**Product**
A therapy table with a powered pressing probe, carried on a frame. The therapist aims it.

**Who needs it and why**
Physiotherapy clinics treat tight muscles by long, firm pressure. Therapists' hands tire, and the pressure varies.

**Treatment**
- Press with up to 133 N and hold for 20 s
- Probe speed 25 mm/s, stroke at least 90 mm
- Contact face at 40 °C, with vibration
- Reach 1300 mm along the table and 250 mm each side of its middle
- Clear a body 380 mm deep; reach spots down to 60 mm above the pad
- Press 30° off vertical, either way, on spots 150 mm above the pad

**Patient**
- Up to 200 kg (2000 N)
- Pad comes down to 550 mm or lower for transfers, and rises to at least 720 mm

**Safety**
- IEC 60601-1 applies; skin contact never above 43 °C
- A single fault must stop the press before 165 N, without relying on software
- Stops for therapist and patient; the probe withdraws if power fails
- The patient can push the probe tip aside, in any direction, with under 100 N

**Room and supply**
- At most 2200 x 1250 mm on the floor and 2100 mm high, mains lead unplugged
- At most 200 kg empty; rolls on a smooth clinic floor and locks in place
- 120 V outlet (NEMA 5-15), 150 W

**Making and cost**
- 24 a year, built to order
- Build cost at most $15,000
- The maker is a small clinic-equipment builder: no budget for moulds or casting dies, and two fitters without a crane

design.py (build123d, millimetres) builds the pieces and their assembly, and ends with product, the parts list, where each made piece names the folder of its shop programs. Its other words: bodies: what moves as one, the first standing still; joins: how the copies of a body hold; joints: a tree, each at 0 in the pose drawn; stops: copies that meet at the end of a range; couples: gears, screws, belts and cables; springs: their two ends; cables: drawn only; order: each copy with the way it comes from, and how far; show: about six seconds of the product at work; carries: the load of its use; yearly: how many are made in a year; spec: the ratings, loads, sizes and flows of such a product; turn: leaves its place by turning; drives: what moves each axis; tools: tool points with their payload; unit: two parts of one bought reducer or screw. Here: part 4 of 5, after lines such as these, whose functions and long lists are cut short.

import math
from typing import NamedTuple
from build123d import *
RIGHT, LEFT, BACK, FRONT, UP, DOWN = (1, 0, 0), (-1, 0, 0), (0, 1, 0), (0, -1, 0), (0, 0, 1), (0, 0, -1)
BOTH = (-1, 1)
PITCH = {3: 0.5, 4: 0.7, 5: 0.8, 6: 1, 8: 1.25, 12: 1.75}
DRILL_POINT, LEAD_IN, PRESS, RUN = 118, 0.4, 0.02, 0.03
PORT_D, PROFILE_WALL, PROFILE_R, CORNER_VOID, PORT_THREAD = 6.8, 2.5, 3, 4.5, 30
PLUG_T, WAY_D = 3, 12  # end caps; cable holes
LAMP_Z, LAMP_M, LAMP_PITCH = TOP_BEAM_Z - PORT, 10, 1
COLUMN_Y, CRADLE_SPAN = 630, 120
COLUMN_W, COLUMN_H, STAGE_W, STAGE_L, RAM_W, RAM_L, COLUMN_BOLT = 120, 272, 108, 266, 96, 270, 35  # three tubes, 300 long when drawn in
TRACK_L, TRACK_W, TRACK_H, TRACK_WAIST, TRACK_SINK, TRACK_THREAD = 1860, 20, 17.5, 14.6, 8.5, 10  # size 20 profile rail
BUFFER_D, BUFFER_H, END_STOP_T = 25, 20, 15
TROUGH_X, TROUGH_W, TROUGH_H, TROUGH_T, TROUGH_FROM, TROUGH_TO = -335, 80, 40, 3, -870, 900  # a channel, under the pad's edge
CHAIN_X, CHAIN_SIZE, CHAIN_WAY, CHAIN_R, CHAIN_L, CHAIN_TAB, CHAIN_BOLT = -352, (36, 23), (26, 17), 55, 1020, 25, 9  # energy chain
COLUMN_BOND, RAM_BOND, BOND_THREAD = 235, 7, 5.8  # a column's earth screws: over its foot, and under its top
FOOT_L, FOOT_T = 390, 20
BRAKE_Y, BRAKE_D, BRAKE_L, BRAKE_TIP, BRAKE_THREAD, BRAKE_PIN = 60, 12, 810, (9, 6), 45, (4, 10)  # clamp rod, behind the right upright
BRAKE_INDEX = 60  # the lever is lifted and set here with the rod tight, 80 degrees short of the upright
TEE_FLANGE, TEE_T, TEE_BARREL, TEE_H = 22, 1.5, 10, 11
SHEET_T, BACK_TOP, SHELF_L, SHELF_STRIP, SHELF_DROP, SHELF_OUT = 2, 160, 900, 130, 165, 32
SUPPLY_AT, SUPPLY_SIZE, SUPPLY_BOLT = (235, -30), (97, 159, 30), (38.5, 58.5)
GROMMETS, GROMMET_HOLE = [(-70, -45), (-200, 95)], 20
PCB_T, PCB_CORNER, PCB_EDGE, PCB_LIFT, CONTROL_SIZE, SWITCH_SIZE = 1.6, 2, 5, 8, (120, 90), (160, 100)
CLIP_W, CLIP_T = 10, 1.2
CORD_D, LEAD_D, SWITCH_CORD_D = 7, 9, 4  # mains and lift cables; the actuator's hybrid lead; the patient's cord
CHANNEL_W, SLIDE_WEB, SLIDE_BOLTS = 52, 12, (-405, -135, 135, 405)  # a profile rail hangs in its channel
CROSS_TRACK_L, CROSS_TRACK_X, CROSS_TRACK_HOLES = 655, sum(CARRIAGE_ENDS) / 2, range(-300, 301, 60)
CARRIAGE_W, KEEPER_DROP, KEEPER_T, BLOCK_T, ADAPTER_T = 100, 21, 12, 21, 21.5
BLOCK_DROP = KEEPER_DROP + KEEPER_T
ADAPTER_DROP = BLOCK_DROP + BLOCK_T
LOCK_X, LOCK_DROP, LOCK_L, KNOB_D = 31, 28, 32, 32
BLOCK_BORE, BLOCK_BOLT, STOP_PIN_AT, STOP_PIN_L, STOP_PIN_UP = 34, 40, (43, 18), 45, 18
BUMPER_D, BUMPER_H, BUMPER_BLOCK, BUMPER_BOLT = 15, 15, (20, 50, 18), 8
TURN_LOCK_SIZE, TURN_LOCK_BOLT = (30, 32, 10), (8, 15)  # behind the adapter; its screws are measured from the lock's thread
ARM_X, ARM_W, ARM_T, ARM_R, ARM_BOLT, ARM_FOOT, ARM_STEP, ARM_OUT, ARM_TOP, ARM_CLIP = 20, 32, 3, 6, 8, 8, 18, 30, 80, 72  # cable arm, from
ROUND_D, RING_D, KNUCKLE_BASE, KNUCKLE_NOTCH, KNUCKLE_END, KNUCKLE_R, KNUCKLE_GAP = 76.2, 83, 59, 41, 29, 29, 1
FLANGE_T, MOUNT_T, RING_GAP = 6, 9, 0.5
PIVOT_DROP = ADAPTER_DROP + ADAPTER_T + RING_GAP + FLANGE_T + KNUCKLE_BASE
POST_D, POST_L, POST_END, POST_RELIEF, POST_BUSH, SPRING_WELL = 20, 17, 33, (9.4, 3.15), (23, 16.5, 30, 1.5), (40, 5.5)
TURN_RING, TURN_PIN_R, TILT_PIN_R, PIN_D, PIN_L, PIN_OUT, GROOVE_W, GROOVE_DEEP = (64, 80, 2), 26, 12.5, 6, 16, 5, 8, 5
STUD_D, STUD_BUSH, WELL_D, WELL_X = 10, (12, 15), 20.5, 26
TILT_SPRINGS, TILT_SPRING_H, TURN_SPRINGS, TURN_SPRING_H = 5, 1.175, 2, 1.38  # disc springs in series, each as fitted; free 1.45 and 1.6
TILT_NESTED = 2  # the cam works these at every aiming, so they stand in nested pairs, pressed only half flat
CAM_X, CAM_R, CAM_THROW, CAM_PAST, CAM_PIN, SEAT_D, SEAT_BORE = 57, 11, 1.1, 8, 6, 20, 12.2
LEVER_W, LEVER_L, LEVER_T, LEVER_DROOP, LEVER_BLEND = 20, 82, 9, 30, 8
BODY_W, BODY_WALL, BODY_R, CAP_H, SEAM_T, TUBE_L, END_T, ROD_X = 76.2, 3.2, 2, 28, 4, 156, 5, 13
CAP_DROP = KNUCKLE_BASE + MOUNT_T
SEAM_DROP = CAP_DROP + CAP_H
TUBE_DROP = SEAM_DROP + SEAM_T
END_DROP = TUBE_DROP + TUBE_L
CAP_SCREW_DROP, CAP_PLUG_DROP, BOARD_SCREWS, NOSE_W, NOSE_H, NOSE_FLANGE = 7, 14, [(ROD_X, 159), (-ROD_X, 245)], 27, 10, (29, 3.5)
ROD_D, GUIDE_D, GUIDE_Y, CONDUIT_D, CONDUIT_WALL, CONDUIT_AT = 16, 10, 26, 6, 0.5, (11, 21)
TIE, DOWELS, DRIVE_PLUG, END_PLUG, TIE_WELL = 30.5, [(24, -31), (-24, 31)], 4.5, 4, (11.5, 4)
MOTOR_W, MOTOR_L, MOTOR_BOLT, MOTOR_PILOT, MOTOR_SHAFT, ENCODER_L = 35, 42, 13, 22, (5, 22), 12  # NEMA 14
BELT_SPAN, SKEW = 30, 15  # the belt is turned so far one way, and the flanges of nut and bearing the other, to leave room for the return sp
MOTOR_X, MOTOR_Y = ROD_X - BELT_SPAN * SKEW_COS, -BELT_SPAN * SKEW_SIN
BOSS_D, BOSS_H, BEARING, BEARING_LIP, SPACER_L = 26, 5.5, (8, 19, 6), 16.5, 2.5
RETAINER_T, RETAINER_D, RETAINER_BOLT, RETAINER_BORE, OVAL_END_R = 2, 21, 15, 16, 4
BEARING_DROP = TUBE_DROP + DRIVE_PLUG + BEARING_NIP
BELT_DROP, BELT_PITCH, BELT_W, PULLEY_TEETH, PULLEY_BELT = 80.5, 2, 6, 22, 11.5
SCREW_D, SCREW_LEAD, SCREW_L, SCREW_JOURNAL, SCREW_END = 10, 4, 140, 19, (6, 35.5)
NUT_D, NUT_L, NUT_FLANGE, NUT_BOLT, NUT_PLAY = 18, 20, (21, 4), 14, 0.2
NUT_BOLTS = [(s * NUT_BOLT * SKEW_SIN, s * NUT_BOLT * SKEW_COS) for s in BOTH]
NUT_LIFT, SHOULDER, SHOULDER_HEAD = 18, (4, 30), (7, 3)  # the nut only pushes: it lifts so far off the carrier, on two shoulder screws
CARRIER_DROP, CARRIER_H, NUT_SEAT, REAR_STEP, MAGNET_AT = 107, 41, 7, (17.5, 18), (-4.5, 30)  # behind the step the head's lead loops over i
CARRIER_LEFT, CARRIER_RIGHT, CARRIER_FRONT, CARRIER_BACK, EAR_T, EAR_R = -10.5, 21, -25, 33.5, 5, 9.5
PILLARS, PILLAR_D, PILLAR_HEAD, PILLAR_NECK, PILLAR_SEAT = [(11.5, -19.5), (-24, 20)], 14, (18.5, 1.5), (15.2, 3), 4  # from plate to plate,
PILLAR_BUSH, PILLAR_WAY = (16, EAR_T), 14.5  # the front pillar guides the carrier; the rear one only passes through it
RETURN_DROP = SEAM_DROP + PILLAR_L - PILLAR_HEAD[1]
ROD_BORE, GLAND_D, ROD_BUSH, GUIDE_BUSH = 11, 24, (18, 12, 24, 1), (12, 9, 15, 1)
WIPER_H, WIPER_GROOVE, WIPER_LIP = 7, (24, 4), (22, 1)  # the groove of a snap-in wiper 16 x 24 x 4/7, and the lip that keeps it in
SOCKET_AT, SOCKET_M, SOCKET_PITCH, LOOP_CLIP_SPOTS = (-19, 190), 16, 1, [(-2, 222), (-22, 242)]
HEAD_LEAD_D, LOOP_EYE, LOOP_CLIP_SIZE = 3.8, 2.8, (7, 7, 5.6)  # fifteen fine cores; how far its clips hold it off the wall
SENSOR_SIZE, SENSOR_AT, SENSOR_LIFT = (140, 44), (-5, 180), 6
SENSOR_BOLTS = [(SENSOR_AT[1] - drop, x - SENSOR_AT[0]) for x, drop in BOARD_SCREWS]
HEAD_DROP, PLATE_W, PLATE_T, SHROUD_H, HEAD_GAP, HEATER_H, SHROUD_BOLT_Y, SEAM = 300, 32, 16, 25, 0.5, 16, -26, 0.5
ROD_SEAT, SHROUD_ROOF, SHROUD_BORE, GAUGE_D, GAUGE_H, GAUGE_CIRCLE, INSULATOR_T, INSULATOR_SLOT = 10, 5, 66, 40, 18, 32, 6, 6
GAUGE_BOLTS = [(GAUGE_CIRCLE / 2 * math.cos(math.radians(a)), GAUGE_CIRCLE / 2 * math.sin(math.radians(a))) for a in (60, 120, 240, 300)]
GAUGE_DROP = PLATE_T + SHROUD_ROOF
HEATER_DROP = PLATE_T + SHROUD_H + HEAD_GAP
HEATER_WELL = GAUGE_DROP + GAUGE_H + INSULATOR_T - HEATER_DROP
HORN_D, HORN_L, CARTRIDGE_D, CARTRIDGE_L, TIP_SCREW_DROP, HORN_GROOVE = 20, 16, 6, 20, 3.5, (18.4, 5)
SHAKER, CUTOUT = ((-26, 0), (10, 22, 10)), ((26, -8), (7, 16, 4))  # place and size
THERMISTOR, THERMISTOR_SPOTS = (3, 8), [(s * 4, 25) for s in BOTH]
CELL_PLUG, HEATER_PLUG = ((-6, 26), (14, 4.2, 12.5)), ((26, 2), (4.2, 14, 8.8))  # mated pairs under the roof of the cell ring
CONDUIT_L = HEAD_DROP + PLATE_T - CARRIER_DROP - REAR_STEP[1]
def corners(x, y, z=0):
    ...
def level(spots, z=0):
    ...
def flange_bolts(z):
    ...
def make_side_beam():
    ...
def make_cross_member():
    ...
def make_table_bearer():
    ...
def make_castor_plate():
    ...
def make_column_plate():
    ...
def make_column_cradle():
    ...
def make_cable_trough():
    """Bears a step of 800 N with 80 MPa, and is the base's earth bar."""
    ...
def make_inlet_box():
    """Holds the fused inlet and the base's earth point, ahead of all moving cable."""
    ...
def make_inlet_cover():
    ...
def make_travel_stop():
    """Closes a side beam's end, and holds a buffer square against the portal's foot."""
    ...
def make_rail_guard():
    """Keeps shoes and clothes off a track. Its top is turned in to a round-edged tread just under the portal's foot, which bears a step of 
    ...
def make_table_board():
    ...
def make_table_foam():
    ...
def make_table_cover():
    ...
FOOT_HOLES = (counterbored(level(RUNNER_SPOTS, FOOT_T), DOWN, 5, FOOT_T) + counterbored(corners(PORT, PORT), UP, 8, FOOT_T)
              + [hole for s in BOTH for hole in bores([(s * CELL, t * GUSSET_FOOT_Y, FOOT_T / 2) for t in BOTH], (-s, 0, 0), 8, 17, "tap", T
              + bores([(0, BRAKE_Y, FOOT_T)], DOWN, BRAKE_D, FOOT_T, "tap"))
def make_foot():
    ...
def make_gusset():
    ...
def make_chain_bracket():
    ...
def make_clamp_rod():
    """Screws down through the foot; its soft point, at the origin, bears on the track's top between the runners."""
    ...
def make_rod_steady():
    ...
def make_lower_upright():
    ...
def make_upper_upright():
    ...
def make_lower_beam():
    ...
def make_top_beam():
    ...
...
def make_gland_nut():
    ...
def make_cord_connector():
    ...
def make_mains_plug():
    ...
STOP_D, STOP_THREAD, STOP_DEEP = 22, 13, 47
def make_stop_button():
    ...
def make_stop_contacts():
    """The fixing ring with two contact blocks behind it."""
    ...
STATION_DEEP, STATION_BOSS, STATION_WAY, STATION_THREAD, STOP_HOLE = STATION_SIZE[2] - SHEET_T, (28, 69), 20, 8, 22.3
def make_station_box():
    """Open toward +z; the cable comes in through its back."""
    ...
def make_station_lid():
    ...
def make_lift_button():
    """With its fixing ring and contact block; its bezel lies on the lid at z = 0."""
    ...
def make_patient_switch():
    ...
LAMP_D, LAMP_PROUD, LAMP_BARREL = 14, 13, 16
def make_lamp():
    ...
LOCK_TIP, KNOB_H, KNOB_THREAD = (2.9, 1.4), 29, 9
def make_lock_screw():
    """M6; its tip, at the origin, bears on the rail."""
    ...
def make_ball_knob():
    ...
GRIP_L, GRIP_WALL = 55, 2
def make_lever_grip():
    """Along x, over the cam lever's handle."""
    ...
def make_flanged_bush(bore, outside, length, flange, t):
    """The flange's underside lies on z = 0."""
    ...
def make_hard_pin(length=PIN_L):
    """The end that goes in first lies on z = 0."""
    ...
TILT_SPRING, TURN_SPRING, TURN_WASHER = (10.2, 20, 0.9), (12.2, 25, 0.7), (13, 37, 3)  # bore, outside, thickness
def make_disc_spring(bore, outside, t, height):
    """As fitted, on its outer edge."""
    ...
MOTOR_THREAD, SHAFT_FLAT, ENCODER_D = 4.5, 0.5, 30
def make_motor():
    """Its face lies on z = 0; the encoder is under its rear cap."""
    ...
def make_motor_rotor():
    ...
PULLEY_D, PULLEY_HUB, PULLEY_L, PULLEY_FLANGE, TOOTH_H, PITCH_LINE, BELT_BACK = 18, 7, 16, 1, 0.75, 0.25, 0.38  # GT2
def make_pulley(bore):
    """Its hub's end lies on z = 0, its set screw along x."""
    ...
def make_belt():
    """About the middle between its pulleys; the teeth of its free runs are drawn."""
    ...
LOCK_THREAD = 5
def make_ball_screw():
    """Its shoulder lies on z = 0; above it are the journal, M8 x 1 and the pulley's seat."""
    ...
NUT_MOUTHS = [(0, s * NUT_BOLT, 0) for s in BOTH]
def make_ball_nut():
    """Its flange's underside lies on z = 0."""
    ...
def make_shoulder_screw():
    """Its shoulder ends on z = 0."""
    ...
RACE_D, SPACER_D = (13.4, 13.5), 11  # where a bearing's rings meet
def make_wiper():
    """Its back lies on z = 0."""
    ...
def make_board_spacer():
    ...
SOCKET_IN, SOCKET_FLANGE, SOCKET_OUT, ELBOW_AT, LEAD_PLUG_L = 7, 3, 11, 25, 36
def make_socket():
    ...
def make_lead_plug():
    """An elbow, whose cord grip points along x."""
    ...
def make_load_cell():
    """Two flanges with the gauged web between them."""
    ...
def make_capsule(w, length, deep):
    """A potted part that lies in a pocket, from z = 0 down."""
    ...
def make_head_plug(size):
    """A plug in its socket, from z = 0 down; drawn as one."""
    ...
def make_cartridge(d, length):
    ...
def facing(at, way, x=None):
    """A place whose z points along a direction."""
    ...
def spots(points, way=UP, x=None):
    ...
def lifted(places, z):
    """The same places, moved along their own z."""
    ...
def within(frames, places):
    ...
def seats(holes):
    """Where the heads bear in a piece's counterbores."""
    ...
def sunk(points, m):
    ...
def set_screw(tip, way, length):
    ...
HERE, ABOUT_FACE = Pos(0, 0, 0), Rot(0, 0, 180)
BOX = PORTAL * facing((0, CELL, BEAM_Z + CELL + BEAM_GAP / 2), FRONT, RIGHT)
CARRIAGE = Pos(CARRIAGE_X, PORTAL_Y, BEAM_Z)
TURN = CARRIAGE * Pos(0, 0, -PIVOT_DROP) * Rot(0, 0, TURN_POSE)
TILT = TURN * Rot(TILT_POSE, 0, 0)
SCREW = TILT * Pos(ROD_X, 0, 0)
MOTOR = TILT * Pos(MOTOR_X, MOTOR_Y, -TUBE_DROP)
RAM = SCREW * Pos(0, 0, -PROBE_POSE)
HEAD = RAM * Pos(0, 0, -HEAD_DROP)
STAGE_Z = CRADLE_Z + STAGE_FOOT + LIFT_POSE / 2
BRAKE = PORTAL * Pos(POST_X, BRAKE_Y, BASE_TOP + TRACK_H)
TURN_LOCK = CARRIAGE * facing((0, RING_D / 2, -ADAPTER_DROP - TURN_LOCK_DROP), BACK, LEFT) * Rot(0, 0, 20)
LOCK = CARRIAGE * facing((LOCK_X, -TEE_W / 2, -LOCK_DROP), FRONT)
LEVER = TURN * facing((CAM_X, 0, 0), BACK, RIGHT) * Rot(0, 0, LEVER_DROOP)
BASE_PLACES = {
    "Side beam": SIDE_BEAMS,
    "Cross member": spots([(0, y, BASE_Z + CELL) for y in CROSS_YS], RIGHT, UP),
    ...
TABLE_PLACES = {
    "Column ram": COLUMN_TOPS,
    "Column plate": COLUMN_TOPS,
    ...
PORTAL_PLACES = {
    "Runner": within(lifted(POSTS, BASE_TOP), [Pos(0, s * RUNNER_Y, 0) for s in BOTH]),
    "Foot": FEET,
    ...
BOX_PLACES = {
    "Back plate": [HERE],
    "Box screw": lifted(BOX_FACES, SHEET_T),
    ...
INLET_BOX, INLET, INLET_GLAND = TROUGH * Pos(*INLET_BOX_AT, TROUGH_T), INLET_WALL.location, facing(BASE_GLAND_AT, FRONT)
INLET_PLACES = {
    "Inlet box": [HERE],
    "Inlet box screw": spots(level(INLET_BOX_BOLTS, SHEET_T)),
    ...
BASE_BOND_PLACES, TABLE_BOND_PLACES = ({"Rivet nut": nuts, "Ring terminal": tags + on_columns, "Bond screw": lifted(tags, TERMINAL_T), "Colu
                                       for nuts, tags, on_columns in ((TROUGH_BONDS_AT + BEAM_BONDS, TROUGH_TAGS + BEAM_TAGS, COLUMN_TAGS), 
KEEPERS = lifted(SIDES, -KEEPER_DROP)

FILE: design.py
BLOCK, ADAPTER = Pos(0, 0, -BLOCK_DROP), Pos(0, 0, -ADAPTER_DROP)
ARM = Pos(ARM_X, CARRIAGE_W / 2, -BLOCK_DROP - BLOCK_T / 2)
ARM_CLIP_AT = ARM * facing((0, ARM_OUT, ARM_CLIP), BACK, DOWN)
TURN_LOCK_AT = ADAPTER * facing((0, CARRIAGE_W / 2, -TURN_LOCK_DROP), BACK, LEFT)
CARRIAGE_PLACES = {
    "Keeper": KEEPERS,
    "Keeper screw": within(KEEPERS, seats(KEEPER_HOLES)),
    "Cross runner": [facing((0, 0, -SLIDE_WEB), DOWN, BACK)],
    "Carriage block": [BLOCK],
    "Cross runner screw": within([BLOCK], seats(CARRIAGE_BLOCK_HOLES)),
    "Block screw": within([ADAPTER], seats(ADAPTER_HOLES)),
    "Stop pin": [BLOCK * Pos(*at, STOP_PIN_UP - STOP_PIN_L) for at in STOP_PIN_SPOTS],
    "Turn lock": [TURN_LOCK_AT],
    "Turn lock screw": within([TURN_LOCK_AT], spots(level(TURN_LOCK_SPOTS, TURN_LOCK_SIZE[2]))),
    "Adapter": [ADAPTER],
    "Turn bush": lifted([ADAPTER], -SPRING_WELL[1]),
    "Friction ring": lifted([ADAPTER], -ADAPTER_T - RING_GAP),
    "Cable arm": [ARM],
    "Arm screw": within([ARM], spots([(s * ARM_BOLT, ARM_T, 0) for s in BOTH], BACK)),
    "Arm clinch nut": [ARM_CLIP_AT * facing((0, 0, -ARM_T), DOWN)],
    "Lead clip": [ARM_CLIP_AT],
    "Clip screw": lifted([ARM_CLIP_AT], 2 * CLIP_T),
}

# ---- Swivel
FLANGE_TOP = KNUCKLE_BASE + FLANGE_T
WASHER_Z = PIVOT_DROP - ADAPTER_DROP - SPRING_WELL[1] + POST_BUSH[3]
TILT_PIN, TILT_BUSH = facing((FACE_X + PIN_OUT - PIN_L, 0, TILT_PIN_R), RIGHT), facing((2 - WELL_X, 0, 0), RIGHT)
NUT_SIDE = facing((-WELL_X, 0, 0), LEFT)


def in_series(count, height):
    """Disc springs, or nests of them, rim to rim and bore to bore, the last with its bore up."""
    return [Pos(0, 0, k * height) if (count - k) % 2 else facing((0, 0, (k + 1) * height), DOWN) for k in range(count)]


TILT_NEST, TILT_NEST_H = [Pos(0, 0, k * TILT_SPRING[2]) for k in range(TILT_NESTED)], TILT_SPRING_H + (TILT_NESTED - 1) * TILT_SPRING[2]
TILT_STACK, TILT_STACK_H = sorted(within(in_series(TILT_SPRINGS, TILT_NEST_H), TILT_NEST), key=lambda place: place.position.Z), TILT_SPRINGS * TILT_NEST_H
SWIVEL_PLACES = {
    "Knuckle": [HERE],
    "Tilt pin": [TILT_PIN],
    "Tilt bush": [TILT_BUSH],
    "Friction disc": [facing((0, 0, 0), RIGHT)],
    "Turn flange": [Pos(0, 0, FLANGE_TOP)],
    "Flange screw": sunk(flange_bolts(FLANGE_TOP), 6),
    "Turn pin": [Pos(TURN_PIN_R, 0, FLANGE_TOP + PIN_OUT - PIN_L)],
    "Turn washer": [Pos(0, 0, WASHER_Z)],
    "Turn spring": within([Pos(0, 0, WASHER_Z + TURN_WASHER[2])], in_series(TURN_SPRINGS, TURN_SPRING_H)),
    "Turn nut": [Pos(0, 0, WASHER_Z + TURN_WASHER[2] + TURN_SPRINGS * TURN_SPRING_H)],
    "Clamp stud": [facing((0, 0, 0), RIGHT, DOWN)],
    "Cam seat": [facing((WELL_X, 0, 0), RIGHT)],
    "Tilt spring": within([NUT_SIDE], TILT_STACK),
    "Tilt washer": lifted([NUT_SIDE], TILT_STACK_H),
    "Dome nut": lifted([NUT_SIDE], TILT_STACK_H + WASHERS[8][2]),
}

# ---- Actuator
LOWER_KNUCKLE, MOUNT = Rot(0, 180, 0), Pos(0, 0, -KNUCKLE_BASE)
SENSOR = facing((SENSOR_AT[0], BODY_WALL + SENSOR_LIFT - BODY_W / 2, -SENSOR_AT[1]), BACK, UP)
SENSOR_FACES = within([SENSOR], spots(level(SENSOR_BOLTS), DOWN))
SOCKET = facing((SOCKET_AT[0], BODY_W / 2, -SOCKET_AT[1]), BACK, UP)
LOOP_CLIPS = [facing((x, BODY_W / 2 - BODY_WALL, -drop), FRONT, way) for (x, drop), way in zip(LOOP_CLIP_SPOTS, (RIGHT, DOWN))]
GLAND_TOP = Pos(ROD_X, 0, END_PLUG - END_DROP)
BEARINGS = [Pos(ROD_X, 0, k * BEARING[2] - BEARING_DROP) for k in (1, 0)]
BUMPER_CORD, HOME_CORD, TIE_L, SLEEVE, SLEEVE_OUT = 3, CARRIER_DROP - TUBE_DROP - DRIVE_PLUG, 175, (4.2, CONDUIT_D - 2 * CONDUIT_WALL, 12), 1.5
ACTUATOR_PLACES = {
    "Knuckle": [LOWER_KNUCKLE],
    "Tilt pin": [LOWER_KNUCKLE * TILT_PIN],
    "Tilt bush": [LOWER_KNUCKLE * TILT_BUSH],
    "Mount ring": [MOUNT],
    "Mount screw": within([MOUNT], seats(MOUNT_RING_HOLES)),
    "Cap": [Pos(0, 0, -CAP_DROP)],
    "Cap screw": [facing((s * BODY_W / 2, 0, -CAP_DROP - CAP_SCREW_DROP), (s, 0, 0)) for s in BOTH],
    "Cap plug": [facing((ROD_X, -BODY_W / 2, -CAP_DROP - CAP_PLUG_DROP), FRONT)],
    "Drive plate": [Pos(0, 0, -SEAM_DROP)],
    "Plate dowel": spots(level(DOWELS, 0.5 - SEAM_DROP - DRIVE_T)),
    "Motor": [Pos(MOTOR_X, MOTOR_Y, -TUBE_DROP)],
    "Motor screw": spots(level(MOTOR_SPOTS, -SEAM_DROP)),
    "Pillar": spots(level(PILLAR_SPOTS, -SEAM_DROP)),
    "Home bumper": spots(level(PILLAR_SPOTS, HOME_CORD / 2 - CARRIER_DROP)),
    "Return spring": spots(level(PILLAR_SPOTS, -RETURN_DROP)),
    "Loop clip": LOOP_CLIPS,
    "Belt": [Pos((ROD_X + MOTOR_X) / 2, MOTOR_Y / 2, -BELT_DROP) * Rot(0, 0, SKEW)],
    "Bearing outer ring": BEARINGS,
    "Bearing retainer": [Pos(ROD_X, 0, -BEARING_DROP - RETAINER_T) * Rot(0, 0, -SKEW)],
    "Retainer screw": spots(level(RETAINER_SPOTS, -BEARING_DROP - RETAINER_T), DOWN),
    "Housing": [Pos(0, 0, -TUBE_DROP)],
    "Sensor board": [SENSOR],
    "Board spacer": SENSOR_FACES,
    "Sensor screw": within([SENSOR], spots(level(SENSOR_BOLTS, PCB_T))),
    "Spacer screw": lifted(SENSOR_FACES, SENSOR_LIFT + BODY_WALL),
    "Lead socket": [SOCKET],
    "Lead plug": [SOCKET],
    "Front plate": [Pos(0, 0, -END_DROP)],
    "Tie rod": spots(corners(TIE, TIE, -END_DROP - END_T), DOWN),
    "Tie nut": spots(corners(TIE, TIE, TIE_WELL[1] - END_DROP - END_T), DOWN),
    "Rod gland": [Pos(ROD_X, 0, -END_DROP - END_T)],
    "Rod bush": [GLAND_TOP],
    "Guide bush": [GLAND_TOP * Pos(0, GUIDE_Y, 0)],
    "Rod wiper": [Pos(ROD_X, 0, WIPER_LIP[1] + WIPER_GROOVE[1] - END_DROP - END_T - NOSE_H)],
}
MOTOR_PULLEY, SCREW_PULLEY = Pos(0, 0, TUBE_DROP - BELT_DROP - PULLEY_BELT), facing((0, 0, PULLEY_BELT - BELT_DROP), DOWN, RIGHT)
ROTOR_PLACES = {
    "Motor rotor": [HERE],
    "Motor pulley": [MOTOR_PULLEY],
    "Pulley screw": [MOTOR_PULLEY * set_screw((MOTOR_SHAFT[0] / 2 - SHAFT_FLAT, 0, PULLEY_HUB / 2), RIGHT, 5)],
}
SCREW_PLACES = {
    "Ball screw": [Pos(0, 0, -BEARING_DROP)],
    "Bearing inner ring": within([Pos(-ROD_X, 0, 0)], BEARINGS),
    "Bearing spacer": [Pos(0, 0, 2 * BEARING[2] - BEARING_DROP)],
    "Bearing nut": [Pos(0, 0, 2 * BEARING[2] + SPACER_L - BEARING_DROP)],
    "Screw pulley": [SCREW_PULLEY],
    "Pulley screw": [SCREW_PULLEY * set_screw((SCREW_END[0] / 2 - SHAFT_FLAT, 0, PULLEY_HUB / 2), RIGHT, 5)],
}

# ---- Rods and head
ROD_R, GUIDE_R = (ROD_D - RUN) / 2, (GUIDE_D - RUN) / 2
NUT_PLACES = {"Ball nut": [Pos(0, 0, -NUT_SEAT) * Rot(0, 0, -SKEW)], "Nut screw": spots(level(NUT_BOLTS, -NUT_SEAT), DOWN)}

RAM_PLACES = {
    "Nut carrier": [HERE],
    "Pillar bush": [Pos(*PILLARS[0], -EAR_T)],
    "Magnet": [facing((MAGNET_AT[0], CARRIER_FRONT + 3, -MAGNET_AT[1]), FRONT)],
    "Push rod": [Pos(0, 0, -NUT_SEAT - NUT_L)],
    "Guide rod": [Pos(0, GUIDE_Y, -REAR_STEP[1])],
    "Rod bumper": [Pos(0, 0, -CARRIER_H - BUMPER_CORD / 2)],
    "Lead tube": [Pos(*CONDUIT_AT, -REAR_STEP[1] - CONDUIT_L)],
    "Lead sleeve": within([Pos(*CONDUIT_AT, -REAR_STEP[1])], [Pos(0, 0, SLEEVE_OUT - SLEEVE[2]), facing((0, 0, SLEEVE[2] - SLEEVE_OUT - SHROUD_ROOF - CONDUIT_L), DOWN)]),
    "Carrier set screw": [set_screw((ROD_R, 0, -ROD_SET_DROP), RIGHT, 6), set_screw((-GUIDE_R, GUIDE_Y, -GUIDE_SET_DROP), LEFT, 6)],
}
HEATER, WELL_DROP = Pos(0, 0, -HEATER_DROP), HEATER_DROP + HEATER_WELL
HEAD_PLACES = {
    "Head plate": [HERE],
    "Head set screw": [set_screw((ROD_R, 0, -ROD_SEAT / 2), RIGHT, 6), set_screw((0, GUIDE_Y + GUIDE_R, -ROD_SEAT / 2), BACK, 6)],
    "Plate plug": lifted([facing(PLATE_PLUG_MOUTH, FRONT)], -SEAM),
    "Cell ring": [Pos(0, 0, -PLATE_T)],
    "Ring screw": [Pos(0, SHROUD_BOLT_Y, 0)],
    "Ring plug": [Pos(0, 0, -PLATE_T) * facing(RING_PLUG_MOUTH, RING_PLUG_WAY)],
    "Cell connector": [Pos(*CELL_PLUG[0], -GAUGE_DROP)],
    "Heater connector": [Pos(*HEATER_PLUG[0], -GAUGE_DROP)],
    "Load cell": [Pos(0, 0, -GAUGE_DROP)],
    "Cell screw": spots(level(GAUGE_BOLTS)),
    "Thermal spacer": [Pos(0, 0, -GAUGE_DROP - GAUGE_H)],
    "Heater ring": [HEATER],
    "Heater ring screw": within([HEATER], seats(HEATER_RING_HOLES)),
    "Cartridge heater": [Pos(0, 0, -WELL_DROP - 2)],
    "Vibration motor": [Pos(*SHAKER[0], -WELL_DROP)],
    "Thermal cut-out": [Pos(*CUTOUT[0], -WELL_DROP)],
    "Thermistor": spots(level(THERMISTOR_SPOTS, -WELL_DROP)),
    "Applicator": lifted([HEATER], -HEATER_H),
    "Applicator screw": [HEATER * set_screw((HORN_GROOVE[0] / 2, 0, -HEATER_H - TIP_SCREW_DROP), RIGHT, 10)],
}

LAYOUT = [("base", HERE, BASE_PLACES), ("table", HERE, TABLE_PLACES), ("portal", HERE, PORTAL_PLACES), ("portal", BOX, BOX_PLACES),
          ("base", INLET_BOX, INLET_PLACES), ("base", HERE, BASE_BOND_PLACES), ("table", HERE, TABLE_BOND_PLACES),
          *[(f"{name} stage", Pos(0, s * COLUMN_Y, STAGE_Z), {"Column stage": [HERE]}) for name, s in zip(("front", "rear"), BOTH)],
          ("clamp lever", BRAKE, {"Clamp rod": [HERE], "Lever insert": [Pos(0, 0, BRAKE_L)], "Clamp lever": [Pos(0, 0, BRAKE_L) * Rot(0, 0, BRAKE_INDEX)],
                                  "Clamp pin": [facing((0, -BRAKE_INSERT[0] / 2, BRAKE_L - BRAKE_PIN[1]), BACK)]}),
          ("carriage", CARRIAGE, CARRIAGE_PLACES), ("turn lever", TURN_LOCK, {"Turn lever": [HERE]}),
          ("lock knob", LOCK, {"Lock screw": [HERE], "Ball knob": [Pos(0, 0, LOCK_L - KNOB_THREAD + 1)]}), ("swivel", TURN, SWIVEL_PLACES),
          ("cam lever", LEVER, {"Cam lever": [HERE], "Lever grip": [HERE], "Cam pin": [Pos(0, 0, -LEVER_W / 2)]}), ("actuator", TILT, ACTUATOR_PLACES),
          ("rotor", MOTOR, ROTOR_PLACES), ("screw", SCREW, SCREW_PLACES), ("nut", RAM * Pos(0, 0, -CARRIER_DROP), NUT_PLACES),
          ("ram", RAM * Pos(0, 0, -CARRIER_DROP), RAM_PLACES), ("ram", HEAD, HEAD_PLACES)]
PLACES, BODIES = {}, {}
for body, frame, pieces in LAYOUT:
    for piece, places in pieces.items():
        for place in places:
            PLACES.setdefault(piece, []).append(frame * place)
            BODIES.setdefault(body, []).append(f"{piece}-{len(PLACES[piece])}")

STANDARD = {piece: name for name, pieces in {
    "ISO4762 M4x20": ["Screen screw", "Ring screw", "Heater ring screw"], "ISO4762 M4x25": ["Cell screw"],
    "ISO4762 M5x12": ["Cross runner screw"], "ISO4762 M5x16": ["Keeper screw"], "ISO4762 M5x20": ["Runner screw", "Cross track screw", "Carriage stop screw"],
    "ISO4762 M6x16": ["Mount screw", "Rail screw"], "ISO4762 M6x25": ["Block screw"], "ISO4762 M6x45": ["Steady screw"], "ISO4762 M6x70": ["Track screw"],
    "ISO4762 M8x35": ["Foot screw"], "ISO4762 M8x40": ["Table screw"], "ISO4762 M8x50": ["Cross member screw", "Beam screw"],
    "ISO7380 M3x4": ["Sensor screw", "Ring plug"], "ISO7380 M3x5": ["Supply screw"], "ISO7380 M3x6": ["Board screw", "Spacer screw"],
    "ISO7380 M3x8": ["Inlet screw", "Retainer screw", "Motor screw", "Lid screw"],
    "ISO7380 M4x6": ["Column earth screw"], "ISO7380 M4x8": ["Clip screw", "Panel screw", "Driver screw", "Bracket screw", "Inlet box screw", "Cover screw"],
    "ISO7380 M4x10": ["Cap screw", "Chain screw"], "ISO7380 M4x12": ["Long clip screw", "Bond screw"],
    "ISO7380 M5x10": ["Arm screw"], "ISO7380 M5x12": ["Station screw"], "ISO7380 M5x20": ["Turn lock screw"],
    "ISO7380 M6x12": ["Box screw"], "ISO7380 M6x14": ["Trough screw", "Guard screw"], "ISO7380 M6x16": ["Holster screw"],
    "ISO7380 M8x16": ["Castor plate screw", "Cradle screw", "Column foot screw", "Gusset post screw"], "ISO7380 M8x20": ["Gusset foot screw"], "ISO7380 M8x25": ["Column head screw", "Bearer screw"],
    "ISO7380 M8x35": ["Travel stop screw"], "ISO10642 M6x16": ["Flange screw"],
    "ISO4026 M3x4": ["Plate plug"], "ISO4026 M3x5": ["Pulley screw"], "ISO4026 M4x6": ["Carrier set screw", "Head set screw"], "ISO4026 M4x10": ["Applicator screw"], "ISO4026 M5x5": ["Cap plug"],
    "ISO4026 M8x10": ["Lower splice screw", "Upper splice screw"], f"ROD M4x{TIE_L}": ["Tie rod"],
    "ISO4032 M4": ["Tie nut", "Earth nut"], "ISO4035 M8x1": ["Bearing nut"], "ISO4035 M12": ["Turn nut"], "ISO7040 M12": ["Castor nut"], "DIN1587 M8": ["Dome nut"],
    "ISO7089 M4": ["Earth washer"], "ISO7089 M8": ["Tilt washer"],
    "ISO2338 3x14": ["Plate dowel"], f"ISO2338 {CAM_PIN}x{LEVER_W}": ["Cam pin"], f"ISO2338 {BRAKE_PIN[0]}x{BRAKE_INSERT[0]}": ["Clamp pin"],
    "CLINCH M3": ["Inlet clinch nut"], "CLINCH M4": ["Trough clinch nut", "Bracket clinch nut", "Panel clinch nut", "Plate clinch nut", "Arm clinch nut", "Cover clinch nut"],
    "STANDOFF M3x10": ["Board standoff"], "STUD M4x16": ["Earth stud"], "STUD M4x10": ["Panel earth stud"], "MAGNET 6x3": ["Magnet"],
    f"ORING {ROD_D}x{BUMPER_CORD}": ["Rod bumper"], f"ORING {PILLAR_D}x{HOME_CORD}": ["Home bumper"],
}.items() for piece in pieces}
SLOT_NUTS = {"Side beam slot nut": 8, "Cross member slot nut": 8, "Bearer slot nut": 8, "Gusset slot nut": 8, "Guard slot nut": 6, "Trough slot nut": 6,
             "Rail slot nut": 6, "Box slot nut": 6, "Holster slot nut": 6, "Steady slot nut": 6, "Station slot nut": 5, "Clip slot nut": 4}


def copies(piece, shape=None):
    """Every copy of a piece at its place; standard parts and slot nuts are drawn from their names."""
    shape = shape or (make_slot_nut(SLOT_NUTS[piece]) if piece in SLOT_NUTS else make_standard(STANDARD[piece]))
    return [place * shape for place in PLACES[piece]]


if __name__ == "__main__":
    assembly = Compound(children=[
        *copies("Side beam", make_side_beam()),  # Side beam
        *copies("Cross member", make_cross_member()),  # Cross member
        *copies("Cross member screw"),  # Cross member screw
        *copies("Travel stop", make_travel_stop()),  # Travel stop
        *copies("Travel stop screw"),  # Travel stop screw
        *copies("Flat end cap", make_end_cap(1)),  # Flat end cap
        *copies("Castor plate", make_castor_plate()),  # Castor plate
        *copies("Castor plate screw"),  # Castor plate screw
        *copies("Side beam slot nut"),  # Side beam slot nut
        *copies("Cross member slot nut"),  # Cross member slot nut
        *copies("Castor fork", make_castor_fork()),  # Castor fork
        *copies("Castor wheel", make_castor_wheel()),  # Castor wheel
        *copies("Castor nut"),  # Castor nut
        *copies("Column cradle", make_column_cradle()),  # Column cradle
        *copies("Cradle screw"),  # Cradle screw
        *copies("Column body", make_column_body()),  # Column body
        *copies("Column foot screw"),  # Column foot screw
        *copies("Track", make_track()),  # Track
        *copies("Track screw"),  # Track screw
        *copies("Travel buffer", make_buffer(BUFFER_D, BUFFER_H, 6)),  # Travel buffer
        *copies("Rail guard", make_rail_guard()),  # Rail guard
        *copies("Guard screw"),  # Guard screw
        *copies("Guard slot nut"),  # Guard slot nut
        *copies("Cable trough", make_cable_trough()),  # Cable trough
        *copies("Trough screw"),  # Trough screw
        *copies("Trough slot nut"),  # Trough slot nut
        *copies("Trough clinch nut"),  # Trough clinch nut
        *copies("Trough grommet", make_grommet(WAY_D, TROUGH_T)),  # Trough grommet
        *copies("Inlet box", make_inlet_box()),  # Inlet box
        *copies("Inlet box screw"),  # Inlet box screw
        *copies("Inlet cover", make_inlet_cover()),  # Inlet cover
        *copies("Cover screw"),  # Cover screw
        *copies("Cover clinch nut"),  # Cover clinch nut
        *copies("Cable gland", make_cable_gland()),  # Cable gland
        *copies("Gland nut", make_gland_nut()),  # Gland nut
        *copies("Column earth screw"),  # Column earth screw
        *copies("Chain end", make_chain_end()),  # Chain end
        *copies("Chain screw"),  # Chain screw
        *copies("Cord clip", make_clip(CORD_D)),  # Cord clip
        *copies("Clip screw"),  # Clip screw
        *copies("Long clip screw"),  # Long clip screw
        *copies("Clip slot nut"),  # Clip slot nut
        *copies("Mains plug", make_mains_plug()),  # Mains plug
        *copies("Column stage", make_column_stage()),  # Column stage
        *copies("Column ram", make_column_ram()),  # Column ram
        *copies("Column plate", make_column_plate()),  # Column plate
        *copies("Column head screw"),  # Column head screw
        *copies("Table bearer", make_table_bearer()),  # Table bearer
        *copies("Bearer screw"),  # Bearer screw
        *copies("Bearer slot nut"),  # Bearer slot nut
        *copies("Table screw"),  # Table screw
        *copies("Tee nut", make_tee_nut()),  # Tee nut
        *copies("Table board", make_table_board()),  # Table board
        *copies("Table foam", make_table_foam()),  # Table foam
        *copies("Table cover", make_table_cover()),  # Table cover
        *copies("Welt", make_welt()),  # Welt
        *copies("Staple", make_staple()),  # Staple
        *copies("Runner", make_runner()),  # Runner
        *copies("Foot", make_foot()),  # Foot
        *copies("Runner screw"),  # Runner screw
        *copies("Foot screw"),  # Foot screw
        *copies("Lower upright", make_lower_upright()),  # Lower upright
        *copies("Gusset", make_gusset()),  # Gusset
        *copies("Gusset foot screw"),  # Gusset foot screw
        *copies("Gusset post screw"),  # Gusset post screw
        *copies("Gusset slot nut"),  # Gusset slot nut
        *copies("Chain bracket", make_chain_bracket()),  # Chain bracket
        *copies("Bracket screw"),  # Bracket screw
        *copies("Bracket clinch nut"),  # Bracket clinch nut
        *copies("Rod steady", make_rod_steady()),  # Rod steady
        *copies("Steady screw"),  # Steady screw
        *copies("Steady slot nut"),  # Steady slot nut
        *copies("Station box", make_station_box()),  # Station box
        *copies("Station screw"),  # Station screw
        *copies("Station slot nut"),  # Station slot nut
        *copies("Station lid", make_station_lid()),  # Station lid
        *copies("Lid screw"),  # Lid screw
        *copies("Lift button", make_lift_button()),  # Lift button
        *copies("Hole plug", make_hole_plug()),  # Hole plug
        *copies("Splice bar", make_splice_bar()),  # Splice bar
        *copies("Lower splice screw"),  # Lower splice screw
        *copies("Upper splice screw"),  # Upper splice screw
        *copies("Upper upright", make_upper_upright()),  # Upper upright
        *copies("Square end cap", make_end_cap(2)),  # Square end cap
        *copies("Lower beam", make_lower_beam()),  # Lower beam
        *copies("Top beam", make_top_beam()),  # Top beam
        *copies("Beam screw"),  # Beam screw
        *copies("Slide rail", make_slide_rail()),  # Slide rail
        *copies("Rail screw"),  # Rail screw
        *copies("Rail slot nut"),  # Rail slot nut
        *copies("Cross track", make_cross_track()),  # Cross track
        *copies("Cross track screw"),  # Cross track screw
        *copies("Carriage stop", make_carriage_stop()),  # Carriage stop
        *copies("Carriage stop screw"),  # Carriage stop screw
        *copies("Carriage buffer", make_buffer(BUMPER_D, BUMPER_H, 4)),  # Carriage buffer
        *copies("Lamp", make_lamp()),  # Lamp
        *copies("Profile grommet", make_grommet(WAY_D, PROFILE_WALL)),  # Profile grommet
        *copies("Holster", make_holster()),  # Holster
        *copies("Holster washer", ring(*HOLSTER_WASHER)),  # Holster washer
        *copies("Holster screw"),  # Holster screw
        *copies("Holster slot nut"),  # Holster slot nut
        *copies("Patient switch", make_patient_switch()),  # Patient switch
        *copies("Rivet nut", make_rivet_nut()),  # Rivet nut
        *copies("Ring terminal", make_ring_terminal()),  # Ring terminal
        *copies("Bond screw"),  # Bond screw
        *copies("Back plate", make_back_plate()),  # Back plate
        *copies("Box screw"),  # Box screw
        *copies("Box slot nut"),  # Box slot nut
        *copies("Screen panel", make_screen_panel()),  # Screen panel
        *copies("Panel clinch nut"),  # Panel clinch nut
        *copies("Panel screw"),  # Panel screw
        *copies("Touchscreen", make_touchscreen()),  # Touchscreen
        *copies("Touch glass", make_touch_glass()),  # Touch glass
        *copies("Display", make_display()),  # Display
        *copies("Screen clamp", make_screen_clamp()),  # Screen clamp
        *copies("Screen screw"),  # Screen screw
        *copies("Power supply", make_supply()),  # Power supply
        *copies("Supply screw"),  # Supply screw
        *copies("Motor driver", make_driver()),  # Motor driver
        *copies("Driver screw"),  # Driver screw
        *copies("Plate clinch nut"),  # Plate clinch nut
        *copies("Mains inlet", make_inlet()),  # Mains inlet
        *copies("Inlet screw"),  # Inlet screw
        *copies("Inlet clinch nut"),  # Inlet clinch nut
        *copies("Cord connector", make_cord_connector()),  # Cord connector
        *copies("Stop button", make_stop_button()),  # Stop button
        *copies("Stop contacts", make_stop_contacts()),  # Stop contacts
        *copies("Board standoff"),  # Board standoff
        *copies("Controller board", make_controller_board()),  # Controller board
        *copies("Switching board", make_switching_board()),  # Switching board
        *copies("Board screw"),  # Board screw
        *copies("Earth stud"),  # Earth stud
        *copies("Panel earth stud"),  # Panel earth stud
        *copies("Earth washer"),  # Earth washer
        *copies("Earth nut"),  # Earth nut
        *copies("Grommet", make_grommet(GROMMET_HOLE, SHEET_T)),  # Grommet
        *copies("Lead clip", make_clip(LEAD_D)),  # Lead clip
        *copies("Switch clip", make_clip(SWITCH_CORD_D)),  # Switch clip
        *copies("Clamp rod", make_clamp_rod()),  # Clamp rod
        *copies("Clamp pin"),  # Clamp pin
        *copies("Lever insert", make_lever_insert()),  # Lever insert
        *copies("Clamp lever", make_clamp_lever()),  # Clamp lever
        *copies("Keeper", make_keeper()),  # Keeper
        *copies("Keeper screw"),  # Keeper screw
        *copies("Cross runner", make_runner()),  # Cross runner
        *copies("Cross runner screw"),  # Cross runner screw
        *copies("Carriage block", make_carriage_block()),  # Carriage block
        *copies("Block screw"),  # Block screw
        *copies("Stop pin", make_hard_pin(STOP_PIN_L)),  # Stop pin
        *copies("Turn lock", make_turn_lock()),  # Turn lock
        *copies("Turn lock screw"),  # Turn lock screw
        *copies("Turn lever", make_turn_lever()),  # Turn lever
        *copies("Adapter", make_adapter()),  # Adapter
        *copies("Turn bush", make_flanged_bush(POST_D, *POST_BUSH)),  # Turn bush
        *copies("Friction ring", make_friction_ring()),  # Friction ring
        *copies("Cable arm", make_cable_arm()),  # Cable arm
        *copies("Arm screw"),  # Arm screw
        *copies("Arm clinch nut"),  # Arm clinch nut
        *copies("Lock screw", make_lock_screw()),  # Lock screw
        *copies("Ball knob", make_ball_knob()),  # Ball knob
        *copies("Knuckle", make_knuckle()),  # Knuckle
        *copies("Tilt pin", make_hard_pin()),  # Tilt pin
        *copies("Tilt bush", ring(STUD_D, *STUD_BUSH)),  # Tilt bush
        *copies("Friction disc", make_friction_disc()),  # Friction disc
        *copies("Turn flange", make_turn_flange()),  # Turn flange
        *copies("Flange screw"),  # Flange screw
        *copies("Turn pin", make_hard_pin()),  # Turn pin
        *copies("Turn washer", ring(*TURN_WASHER)),  # Turn washer
        *copies("Turn spring", make_disc_spring(*TURN_SPRING, TURN_SPRING_H)),  # Turn spring
        *copies("Turn nut"),  # Turn nut
        *copies("Clamp stud", make_clamp_stud()),  # Clamp stud
        *copies("Cam seat", make_cam_seat()),  # Cam seat
        *copies("Tilt spring", make_disc_spring(*TILT_SPRING, TILT_SPRING_H)),  # Tilt spring
        *copies("Tilt washer"),  # Tilt washer
        *copies("Dome nut"),  # Dome nut
        *copies("Cam lever", make_cam_lever()),  # Cam lever
        *copies("Lever grip", make_lever_grip()),  # Lever grip
        *copies("Cam pin"),  # Cam pin
        *copies("Mount ring", make_mount_ring()),  # Mount ring
        *copies("Mount screw"),  # Mount screw
        *copies("Cap", make_cap()),  # Cap
        *copies("Cap screw"),  # Cap screw
        *copies("Cap plug"),  # Cap plug
        *copies("Drive plate", make_drive_plate()),  # Drive plate
        *copies("Plate dowel"),  # Plate dowel
        *copies("Motor", make_motor()),  # Motor
        *copies("Motor screw"),  # Motor screw
        *copies("Pillar", make_pillar()),  # Pillar
        *copies("Home bumper"),  # Home bumper
        *copies("Return spring", make_return_spring()),  # Return spring
        *copies("Loop clip", make_loop_clip()),  # Loop clip
        *copies("Belt", make_belt()),  # Belt
        *copies("Bearing outer ring", ring(RACE_D[1], *BEARING[1:])),  # Bearing outer ring
        *copies("Bearing retainer", make_bearing_retainer()),  # Bearing retainer
        *copies("Retainer screw"),  # Retainer screw
        *copies("Housing", make_housing()),  # Housing
        *copies("Sensor board", make_sensor_board()),  # Sensor board
        *copies("Board spacer", make_board_spacer()),  # Board spacer
        *copies("Sensor screw"),  # Sensor screw
        *copies("Spacer screw"),  # Spacer screw
        *copies("Lead socket", make_socket()),  # Lead socket
        *copies("Lead plug", make_lead_plug()),  # Lead plug
        *copies("Front plate", make_front_plate()),  # Front plate
        *copies("Tie rod"),  # Tie rod
        *copies("Tie nut"),  # Tie nut
        *copies("Rod gland", make_rod_gland()),  # Rod gland
        *copies("Rod bush", make_flanged_bush(ROD_D, *ROD_BUSH)),  # Rod bush
        *copies("Guide bush", make_flanged_bush(GUIDE_D, *GUIDE_BUSH)),  # Guide bush
        *copies("Rod wiper", make_wiper()),  # Rod wiper
        *copies("Motor rotor", make_motor_rotor()),  # Motor rotor
        *copies("Motor pulley", make_pulley(MOTOR_SHAFT[0])),  # Motor pulley
        *copies("Pulley screw"),  # Pulley screw
        *copies("Ball screw", make_ball_screw()),  # Ball screw
        *copies("Bearing inner ring", ring(BEARING[0], RACE_D[0], BEARING[2])),  # Bearing inner ring
        *copies("Bearing spacer", ring(BEARING[0] + 0.05, SPACER_D, SPACER_L)),  # Bearing spacer
        *copies("Bearing nut"),  # Bearing nut
        *copies("Screw pulley", make_pulley(SCREW_END[0])),  # Screw pulley
        *copies("Ball nut", make_ball_nut()),  # Ball nut
        *copies("Nut screw", make_shoulder_screw()),  # Nut screw
        *copies("Nut carrier", make_nut_carrier()),  # Nut carrier
        *copies("Pillar bush", ring(PILLAR_D, *PILLAR_BUSH)),  # Pillar bush
        *copies("Magnet"),  # Magnet
        *copies("Push rod", make_push_rod()),  # Push rod
        *copies("Guide rod", make_guide_rod()),  # Guide rod
        *copies("Rod bumper"),  # Rod bumper
        *copies("Lead tube", make_lead_tube()),  # Lead tube
        *copies("Lead sleeve", ring(*SLEEVE)),  # Lead sleeve
        *copies("Carrier set screw"),  # Carrier set screw
        *copies("Head plate", make_head_plate()),  # Head plate
        *copies("Head set screw"),  # Head set screw
        *copies("Plate plug"),  # Plate plug
        *copies("Cell ring", make_cell_ring()),  # Cell ring
        *copies("Ring screw"),  # Ring screw
        *copies("Ring plug"),  # Ring plug
        *copies("Cell connector", make_head_plug(CELL_PLUG[1])),  # Cell connector
        *copies("Heater connector", make_head_plug(HEATER_PLUG[1])),  # Heater connector
        *copies("Load cell", make_load_cell()),  # Load cell
        *copies("Cell screw"),  # Cell screw
        *copies("Thermal spacer", make_thermal_spacer()),  # Thermal spacer
        *copies("Heater ring", make_heater_ring()),  # Heater ring
        *copies("Heater ring screw"),  # Heater ring screw
        *copies("Cartridge heater", make_cartridge(CARTRIDGE_D, CARTRIDGE_L)),  # Cartridge heater
        *copies("Vibration motor", make_capsule(*SHAKER[1])),  # Vibration motor
        *copies("Thermal cut-out", make_capsule(*CUTOUT[1])),  # Thermal cut-out
        *copies("Thermistor", make_cartridge(*THERMISTOR)),  # Thermistor
        *copies("Applicator", make_applicator()),  # Applicator
        *copies("Applicator screw"),  # Applicator screw
    ])


# ================================================================ Product

def point(frame, at=(0, 0, 0)):
    return [round(v, 3) for v in (frame * Pos(at)).position]


def heading(frame, way):
    return [round(v, 5) for v in (Location((0, 0, 0), frame.orientation) * Pos(Vector(way).normalized())).position]


def every(piece, pick=slice(None)):
    return [f"{piece}-{k + 1}" for k in range(len(PLACES[piece]))][pick]


def threads(male, d, mouths, along, length, pitch=0):
    return [{"male": male, "d": d, "pitch": pitch or PITCH[d], "from": list(at), "to": list(Vector(at) + Vector(along) * length)} for at in mouths]


def bought(name, material, finish, grams, threaded=None, **words):
    return {"bought": name, "material": material, "finish": finish, "grams": grams, **({"threads": threaded} if threaded else {}), **words}


BLACK, BRIGHT, COATED = "#17171b anodised aluminium", "aluminium", "#1b1b1f paint"
MADE = {piece: {"folder": piece.lower().replace(" ", "_"), "material": material, "finish": finish} for material, finish, pieces in [
    ("aluminium 6063-T6", BLACK, ["Side beam", "Cross member", "Table bearer", "Lower upright", "Upper upright", "Lower beam", "Top beam", "Slide rail", "Housing", "Cable trough"]),
    ("aluminium 6061-T6", BLACK, ["Column plate", "Travel stop", "Foot", "Gusset", "Rod steady", "Carriage stop", "Keeper", "Carriage block", "Adapter", "Turn lock", "Cap", "Front plate"]),
    ("aluminium 6061-T6", BRIGHT, ["Knuckle", "Mount ring", "Drive plate", "Rod gland", "Nut carrier", "Head plate", "Cell ring", "Heater ring", "Applicator"]),
    ("aluminium 5052-H32", COATED, ["Rail guard", "Back plate", "Inlet box", "Inlet cover"]),
    ("mild steel S235", COATED, ["Castor plate"]),
    ("structural steel S355", COATED, ["Column cradle", "Chain bracket", "Cable arm"]),
    ("mild steel S235", "blackened steel", ["Splice bar"]),
    ("steel DC01", "#3d383c paint", ["Screen panel"]),
    ("stainless steel 303", "stainless steel", ["Turn flange", "Clamp stud"]),
    ("stainless steel 420", "stainless steel", ["Cam lever"]),
    ("phosphor bronze", "nickel", ["Cam seat"]),  # its face is left bare and greased
    ("brass C360", "nickel", ["Clamp rod"]),
    ("spring steel", "zinc steel", ["Return spring"]),
    ("stainless steel 304", "stainless steel", ["Bearing retainer", "Push rod", "Guide rod", "Pillar", "Lead tube"]),
    ("phenolic laminate", "brown plastic", ["Friction ring", "Friction disc", "Thermal spacer"]),
    ("PA12", "black plastic", ["Holster"]),
    ("plywood", "plywood", ["Table board"]),
    ("foam", "white foam", ["Table foam"]),
    ("fabric", "#85858f plastic", ["Table cover"]),
    ("FR4", "green", ["Controller board", "Switching board", "Sensor board"]),
] for piece in pieces}
MADE["Cap"]["threads"] = threads(False, 4, corners(TIE, TIE, -CAP_H), UP, 12)

MADE["Keeper"]["threads"] = threads(False, 6, [KEEPER_HOLES[-1].at], FRONT, KEEPER_HOLES[-1].depth)
MADE["Foot"]["threads"] = threads(False, BRAKE_D, [FOOT_HOLES[-1].at], DOWN, FOOT_T)
MADE["Clamp rod"]["threads"] = threads(True, BRAKE_D, [(0, 0, BRAKE_THREAD)], DOWN, BRAKE_THREAD - BRAKE_TIP[1])
MADE["Turn lock"]["threads"] = threads(False, 6, [(0, 0, 0)], UP, TURN_LOCK_SIZE[2])

CASTOR = "swivel castor 100 x 32, polyurethane, stem M12 x 25, total-lock brake, 150 kg"
COLUMN = ("three-stage lifting column actuator with lead screw, 24 V 2 A, 2000 N, 8 mm/s, stroke 300, self-locking to 4000 N, bending 800 N m, with Hall encoder, "
          "end switches, an earth wire from foot to top, and a driver that keeps a pair in step and gives height and fault signals")
TRACK = f"profile rail 20, {TRACK_L} long, tapped from below, with two sealed carriages, 17.8 kN"
CROSS_GUIDE = f"profile rail 20, {CROSS_TRACK_L} long, with one sealed carriage, 17.8 kN, 200 N m"
STATION_UNIT = "control station 68 x 150 x 56 for three 22 mm fittings, with momentary up and down push buttons, 24 V 3 A"
TOUCHSCREEN = "touchscreen 10.1 inch, 24 V 8 W, RS-485, 271 x 213, with four panel clamps"
STOP_BUTTON = "mushroom emergency stop switch, 22 mm, latching, 2 NC, 24 V 3 A"
CORD_SET = "mains cord set, hospital grade, plug NEMA 5-15P to connector C13, 3 m, 10 A"
CLAMP_LEVER = f"adjustable clamping lever {BRAKE_HANDLE} long, zinc, on a toothed steel insert bored {BRAKE_D} for a cross pin"
CABLE_GLAND = "black nylon cable gland with locknut, M16 x 1.5, for a cable of 7"
STEPPER = "stepper motor NEMA 14, 35 x 42, 24 V 0.8 A, 0.23 N m, D shaft 5, with 1000-line encoder"
BALL_SCREW = f"ball screw and nut {SCREW_D} x {SCREW_LEAD}, thread {SCREW_L} long, 2.4 kN"
THRUST_BEARING = "angular contact bearing 719/8, 8 x 19 x 6"
LINED = "steel strip lined with bronze and PTFE"
BOUGHT = {
    **{piece: {"bought": name} for piece, name in STANDARD.items()},
    **{piece: {"bought": STANDARD[piece], "finish": "stainless steel"} for piece in ("Cell screw", "Ring screw", "Ring plug", "Spacer screw", "Dome nut", "Lower splice screw", "Upper splice screw")},
    "Applicator screw": {"bought": STANDARD["Applicator screw"], "finish": "stainless steel"},  # with a nylon patch that locks it
    "Cam pin": {"bought": STANDARD["Cam pin"], "finish": "blackened steel"},
    **{piece: bought(f"T-slot nut for profile, slot 8, M{m}, drop-in with ball, steel" + ", with earthing teeth" * (piece == "Trough slot nut"), "mild steel", "zinc steel", 13.8,
                     threads(False, m, [(0, 0, NUT_RIB[1])], DOWN, NUT_RIB[1] + NUT_SIZE[2])) for piece, m in SLOT_NUTS.items()},
    "Flat end cap": bought("end cap for 15-series profile, 76.2 x 38.1", "PA6", "black plastic", 10),
    "Square end cap": bought("end cap for 15-series profile, 76.2 x 76.2", "PA6", "black plastic", 20),
    "Castor fork": bought(CASTOR, "zinc steel", "zinc steel", 300, threads(True, 12, [(0, 0, 0)], UP, CASTOR_STEM)),
    "Castor wheel": bought(CASTOR, "polyurethane on PA6", "grey plastic", 230),
    "Column body": bought(COLUMN, "aluminium 6063", "aluminium", 3600, threads(False, 8, corners(COLUMN_BOLT, COLUMN_BOLT), UP, COLUMN_THREAD) + threads(False, 4, [COLUMN_EARTH], RIGHT, BOND_THREAD)),
    "Column stage": bought(COLUMN, "aluminium 6063", "aluminium", 1400),
    "Column ram": bought(COLUMN, "aluminium 6063", "aluminium", 1600, threads(False, 8, corners(COLUMN_BOLT, COLUMN_BOLT), DOWN, COLUMN_THREAD)
                         + [thread for at, way in RAM_EARTHS for thread in threads(False, 4, [at], way, BOND_THREAD + 1)]),
    "Track": bought(TRACK, "bearing steel", "ground steel", 4110, threads(False, 6, TRACK_MOUTHS, UP, TRACK_THREAD)),
    "Cross track": bought(CROSS_GUIDE, "bearing steel", "ground steel", 1440),
    **{piece: bought(unit, "bearing steel", "ground steel", 300, threads(False, 5, RUNNER_MOUTHS, DOWN, RUNNER_THREAD)) for piece, unit in (("Runner", TRACK), ("Cross runner", CROSS_GUIDE))},
    "Clamp lever": bought(CLAMP_LEVER, "zinc", "black paint", 120),
    "Lever insert": bought(CLAMP_LEVER, "mild steel", "blackened steel", 38),
    "Turn lever": bought(f"flat lever {TURN_HANDLE} long, adjustable, on a brass-tipped stud M6 x {TURN_STUD}", "steel", "black paint", 30,
                         threads(True, 6, [(0, 0, TURN_STUD)], DOWN, TURN_STUD - LOCK_TIP[1])),
    "Chain end": bought(f"end link of a snap-open energy chain, {CHAIN_WAY[0]} x {CHAIN_WAY[1]} inside, bend radius {CHAIN_R}, {CHAIN_L} long", "PA6", "black plastic", 15),
    "Travel buffer": bought("rubber buffer 25 x 20, steel stud M6 x 10", "rubber", "black rubber", 18, threads(True, 6, [(0, 0, 0)], DOWN, BUFFER_STUD)),
    "Carriage buffer": bought("rubber buffer 15 x 15, steel stud M4 x 10", "rubber", "black rubber", 6, threads(True, 4, [(0, 0, 0)], DOWN, BUFFER_STUD)),
    "Tee nut": bought("tee nut M8 x 11, four prongs, steel", "mild steel", "zinc steel", 6.1, threads(False, 8, [(0, 0, TEE_T)], DOWN, TEE_H)),
    "Staple": bought("staple 80/10, crown 12.8 x leg 10, upholstery", "zinc steel", "zinc steel", 0.15),
    "Welt": bought("upholstery welt cord 3 mm, vinyl covered", "fabric", "#85858f plastic", 35),
    "Cord clip": bought("cable clip, P form, nylon, for 7 mm, M4", "PA6", "black plastic", 0.7),
    "Lead clip": bought("cable clip, P form, nylon, for 9 mm, M4", "PA6", "black plastic", 0.8),
    "Switch clip": bought("cable clip, P form, nylon, for 4 mm, M4", "PA6", "black plastic", 0.5),
    "Loop clip": bought(f"self-adhesive cable clip, nylon, for {HEAD_LEAD_D} mm", "PA6", "black plastic", 0.3),
    "Hole plug": bought("snap-in blanking cap for a hole of 12 in a wall of 2.5, head 15.5", "PA6", "black plastic", 0.5),
    "Grommet": bought("push-in rubber grommet with tapered lip, hole 20, bore 15, panel 2", "rubber", "black rubber", 2),
    "Profile grommet": bought("push-in rubber grommet with tapered lip, hole 12, bore 9, panel 2.5", "rubber", "black rubber", 0.8),
    "Trough grommet": bought("push-in rubber grommet with tapered lip, hole 12, bore 9, panel 3", "rubber", "black rubber", 0.8),
    "Rivet nut": bought("blind rivet nut M4, flat head, sheet 0.5-3, steel", "zinc steel", "zinc steel", 1.4, threads(False, 4, [(0, 0, -RIVET_L)], UP, RIVET_THREAD)),
    "Lead sleeve": bought("silicone sleeve 4.2 x 5, 12 long", "silicone", "black rubber", 0.08),
    "Holster washer": bought("large or penny washer ISO7093 M6, 18 x 1.6, zinc steel", "mild steel", "zinc steel", 2.8),
    "Ring terminal": bought("ring terminal M4 for 1.5 mm2, crimped", "copper, tinned", "tin", 0.6),
    "Touchscreen": bought(TOUCHSCREEN, "PC-ABS V0", "#b4b2ba plastic", 760),
    "Touch glass": bought(TOUCHSCREEN, "glass", "#8f8f9b plastic", 40),
    "Display": bought(TOUCHSCREEN, "glass", "white plastic", 200),
    "Screen clamp": bought(TOUCHSCREEN, "zinc steel", "zinc steel", 8, threads(False, 4, [(0, 0, 0)], UP, CLAMP_SIZE[2])),
    "Power supply": bought("medical power supply, enclosed, 120 V to 24 V 150 W, 6.5 A, 159 x 97 x 30", "aluminium", "aluminium", 480, threads(False, 3, corners(*SUPPLY_BOLT), UP, SUPPLY_THREAD)),
    "Motor driver": bought("closed-loop stepper driver module 24 V, 1.2 A peak, step and direction", "aluminium", "black paint", 180),
    "Mains inlet": bought("IEC appliance inlet with switch and fuse T3.15 A in each pole, C14, 10 A, screwed", "PA6", "black plastic", 30),
    "Cable gland": bought(CABLE_GLAND, "PA6", "black plastic", 6.4, threads(True, CABLE_GLAND_M, [(0, 0, 0)], DOWN, CABLE_GLAND_THREAD, CABLE_GLAND_PITCH)),
    "Gland nut": bought(CABLE_GLAND, "PA6", "black plastic", 1.3, threads(False, CABLE_GLAND_M, [(0, 0, 0)], UP, CABLE_GLAND_NUT[1], CABLE_GLAND_PITCH)),
    "Cord connector": bought(CORD_SET, "PVC", "black plastic", 25),
    "Mains plug": bought(CORD_SET, "PVC", "black plastic", 27),
    "Stop button": bought(STOP_BUTTON, "PA6", "red plastic", 28, threads(True, STOP_D, [(0, 0, 0)], DOWN, STOP_THREAD, 1.5)),
    "Stop contacts": bought(STOP_BUTTON, "PA6", "grey plastic", 32, threads(False, STOP_D, [(0, 0, -SHEET_T)], DOWN, STOP_THREAD - SHEET_T, 1.5)),
    "Station box": bought(STATION_UNIT, "PC", "black plastic", 100, threads(False, 3, corners(*STATION_BOSS, STATION_DEEP), DOWN, STATION_THREAD)),
    "Station lid": bought(STATION_UNIT, "PC", "yellow plastic", 22),
    "Lift button": bought(STATION_UNIT, "PA6", "black plastic", 25),
    "Patient switch": bought("hand-held latching push button switch on a 2 m coiled cord, 24 V 1 A, 2 NC", "ABS", "red plastic", 35),
    "Lamp": bought("panel indicator lamp 10 mm, LED, 24 V DC 15 mA, green", "PC", "#2f9a8c plastic", 6, threads(True, LAMP_M, [(0, 0, 0)], DOWN, LAMP_BARREL, LAMP_PITCH)),
    "Lock screw": bought(f"set screw with brass tip M6 x {LOCK_L}, socket 3", "steel, 45H", "blackened steel", 5.3, threads(True, 6, [(0, 0, LOCK_L)], DOWN, LOCK_L - LOCK_TIP[1])),
    "Ball knob": bought("ball knob with brass insert 32 mm, M6, black", "phenolic plastic", "black plastic", 26, threads(False, 6, [(0, 0, 0)], UP, KNOB_THREAD)),
    "Lever grip": bought(f"push-on vinyl grip for flat bar {LEVER_W} x {LEVER_T}, {GRIP_L} long", "PVC", "black plastic", 9),
    **{piece: bought(f"hardened dowel pin {PIN_D} m6 x {PIN_L}, steel, ISO 8734", "hardened steel, 60 HRC", "ground steel", 3.55) for piece in ("Turn pin", "Tilt pin")},
    "Stop pin": bought(f"hardened dowel pin {PIN_D} m6 x {STOP_PIN_L}, steel, ISO 8734", "hardened steel, 60 HRC", "ground steel", 10),
    "Turn bush": bought("flanged composite bush 20 x 23 x 16.5, flange 30", LINED, "tin", 16),
    "Tilt bush": bought("wrapped composite bush 10 x 12 x 15", LINED, "tin", 4),
    "Pillar bush": bought("wrapped composite bush 14 x 16 x 5", LINED, "tin", 1.8),
    "Rod bush": bought("flanged composite bush 16 x 18 x 12, flange 24", LINED, "tin", 6.4),
    "Guide bush": bought("flanged polymer bush 10 x 12 x 9, flange 15", "acetal (POM)", "grey plastic", 0.5),
    "Turn washer": bought("large or penny washer ISO7093 M12, 37 x 3, zinc steel", "mild steel", "zinc steel", 22),
    "Turn spring": bought("disc spring 25 x 12.2 x 0.7, free height 1.6, 330 N as fitted", "spring steel 51CrV4", "blackened steel", 2.05),
    "Tilt spring": bought("disc spring 20 x 10.2 x 0.9, free height 1.45, 750 N as fitted", "spring steel 51CrV4", "blackened steel", 1.64),
    "Motor": bought(STEPPER, "steel", "black paint", 190, threads(False, 3, corners(MOTOR_BOLT, MOTOR_BOLT), DOWN, MOTOR_THREAD)),
    "Motor rotor": bought(STEPPER, "steel", "bright steel", 65),
    **{piece: bought(f"timing pulley GT2, {PULLEY_TEETH} teeth, 6 mm belt, bore {bore}", "aluminium 6061", "aluminium", 7, threads(False, 3, [(PULLEY_D / 2, 0, PULLEY_HUB / 2)], LEFT, (PULLEY_D - bore) / 2))
       for piece, bore in (("Motor pulley", MOTOR_SHAFT[0]), ("Screw pulley", SCREW_END[0]))},
    "Belt": bought("timing belt round-tooth 2 mm, 6 wide, endless, 104 long, 52 teeth", "rubber", "black rubber", 0.8, flexible=True),
    "Ball screw": bought(BALL_SCREW, "bearing steel", "bright steel", 95, threads(True, 8, [(0, 0, SCREW_JOURNAL)], DOWN, LOCK_THREAD, 1)),
    "Ball nut": bought(BALL_SCREW, "bearing steel", "grey steel", 38, threads(False, 3, NUT_MOUTHS, UP, NUT_FLANGE[1])),
    "Nut screw": bought(f"shoulder screw {SHOULDER[0]} x {SHOULDER[1]}, M3 x {NUT_FLANGE[1]}, 12.9", "alloy steel 12.9", "blackened steel", 4, threads(True, 3, [(0, 0, 0)], DOWN, NUT_FLANGE[1])),
    "Bearing outer ring": bought(THRUST_BEARING, "bearing steel", "ground steel", 4),
    "Bearing inner ring": bought(THRUST_BEARING, "bearing steel", "ground steel", 3),
    "Bearing spacer": bought("ground spacer ring 8 x 11 x 2.5", "steel", "ground steel", 0.9),
    "Rod wiper": bought("snap-in rod wiper 16 x 24 x 4/7, polyurethane", "TPU", "black rubber", 1.5),
    "Board spacer": bought("brass board spacer M3 x 6, tapped through", "brass", "brass", 1, threads(False, 3, [(0, 0, 0)], UP, SENSOR_LIFT)),
    "Lead socket": bought("circular connector M16, panel socket, 24 pins, 60 V, 1 A, keyed, with two plug-in pigtails", "brass", "blackened steel", 14, threads(True, SOCKET_M, [(0, 0, 0)], DOWN, SOCKET_IN, SOCKET_PITCH)
                          + threads(True, SOCKET_M, [(0, 0, SOCKET_FLANGE)], UP, SOCKET_OUT - SOCKET_FLANGE, SOCKET_PITCH)),
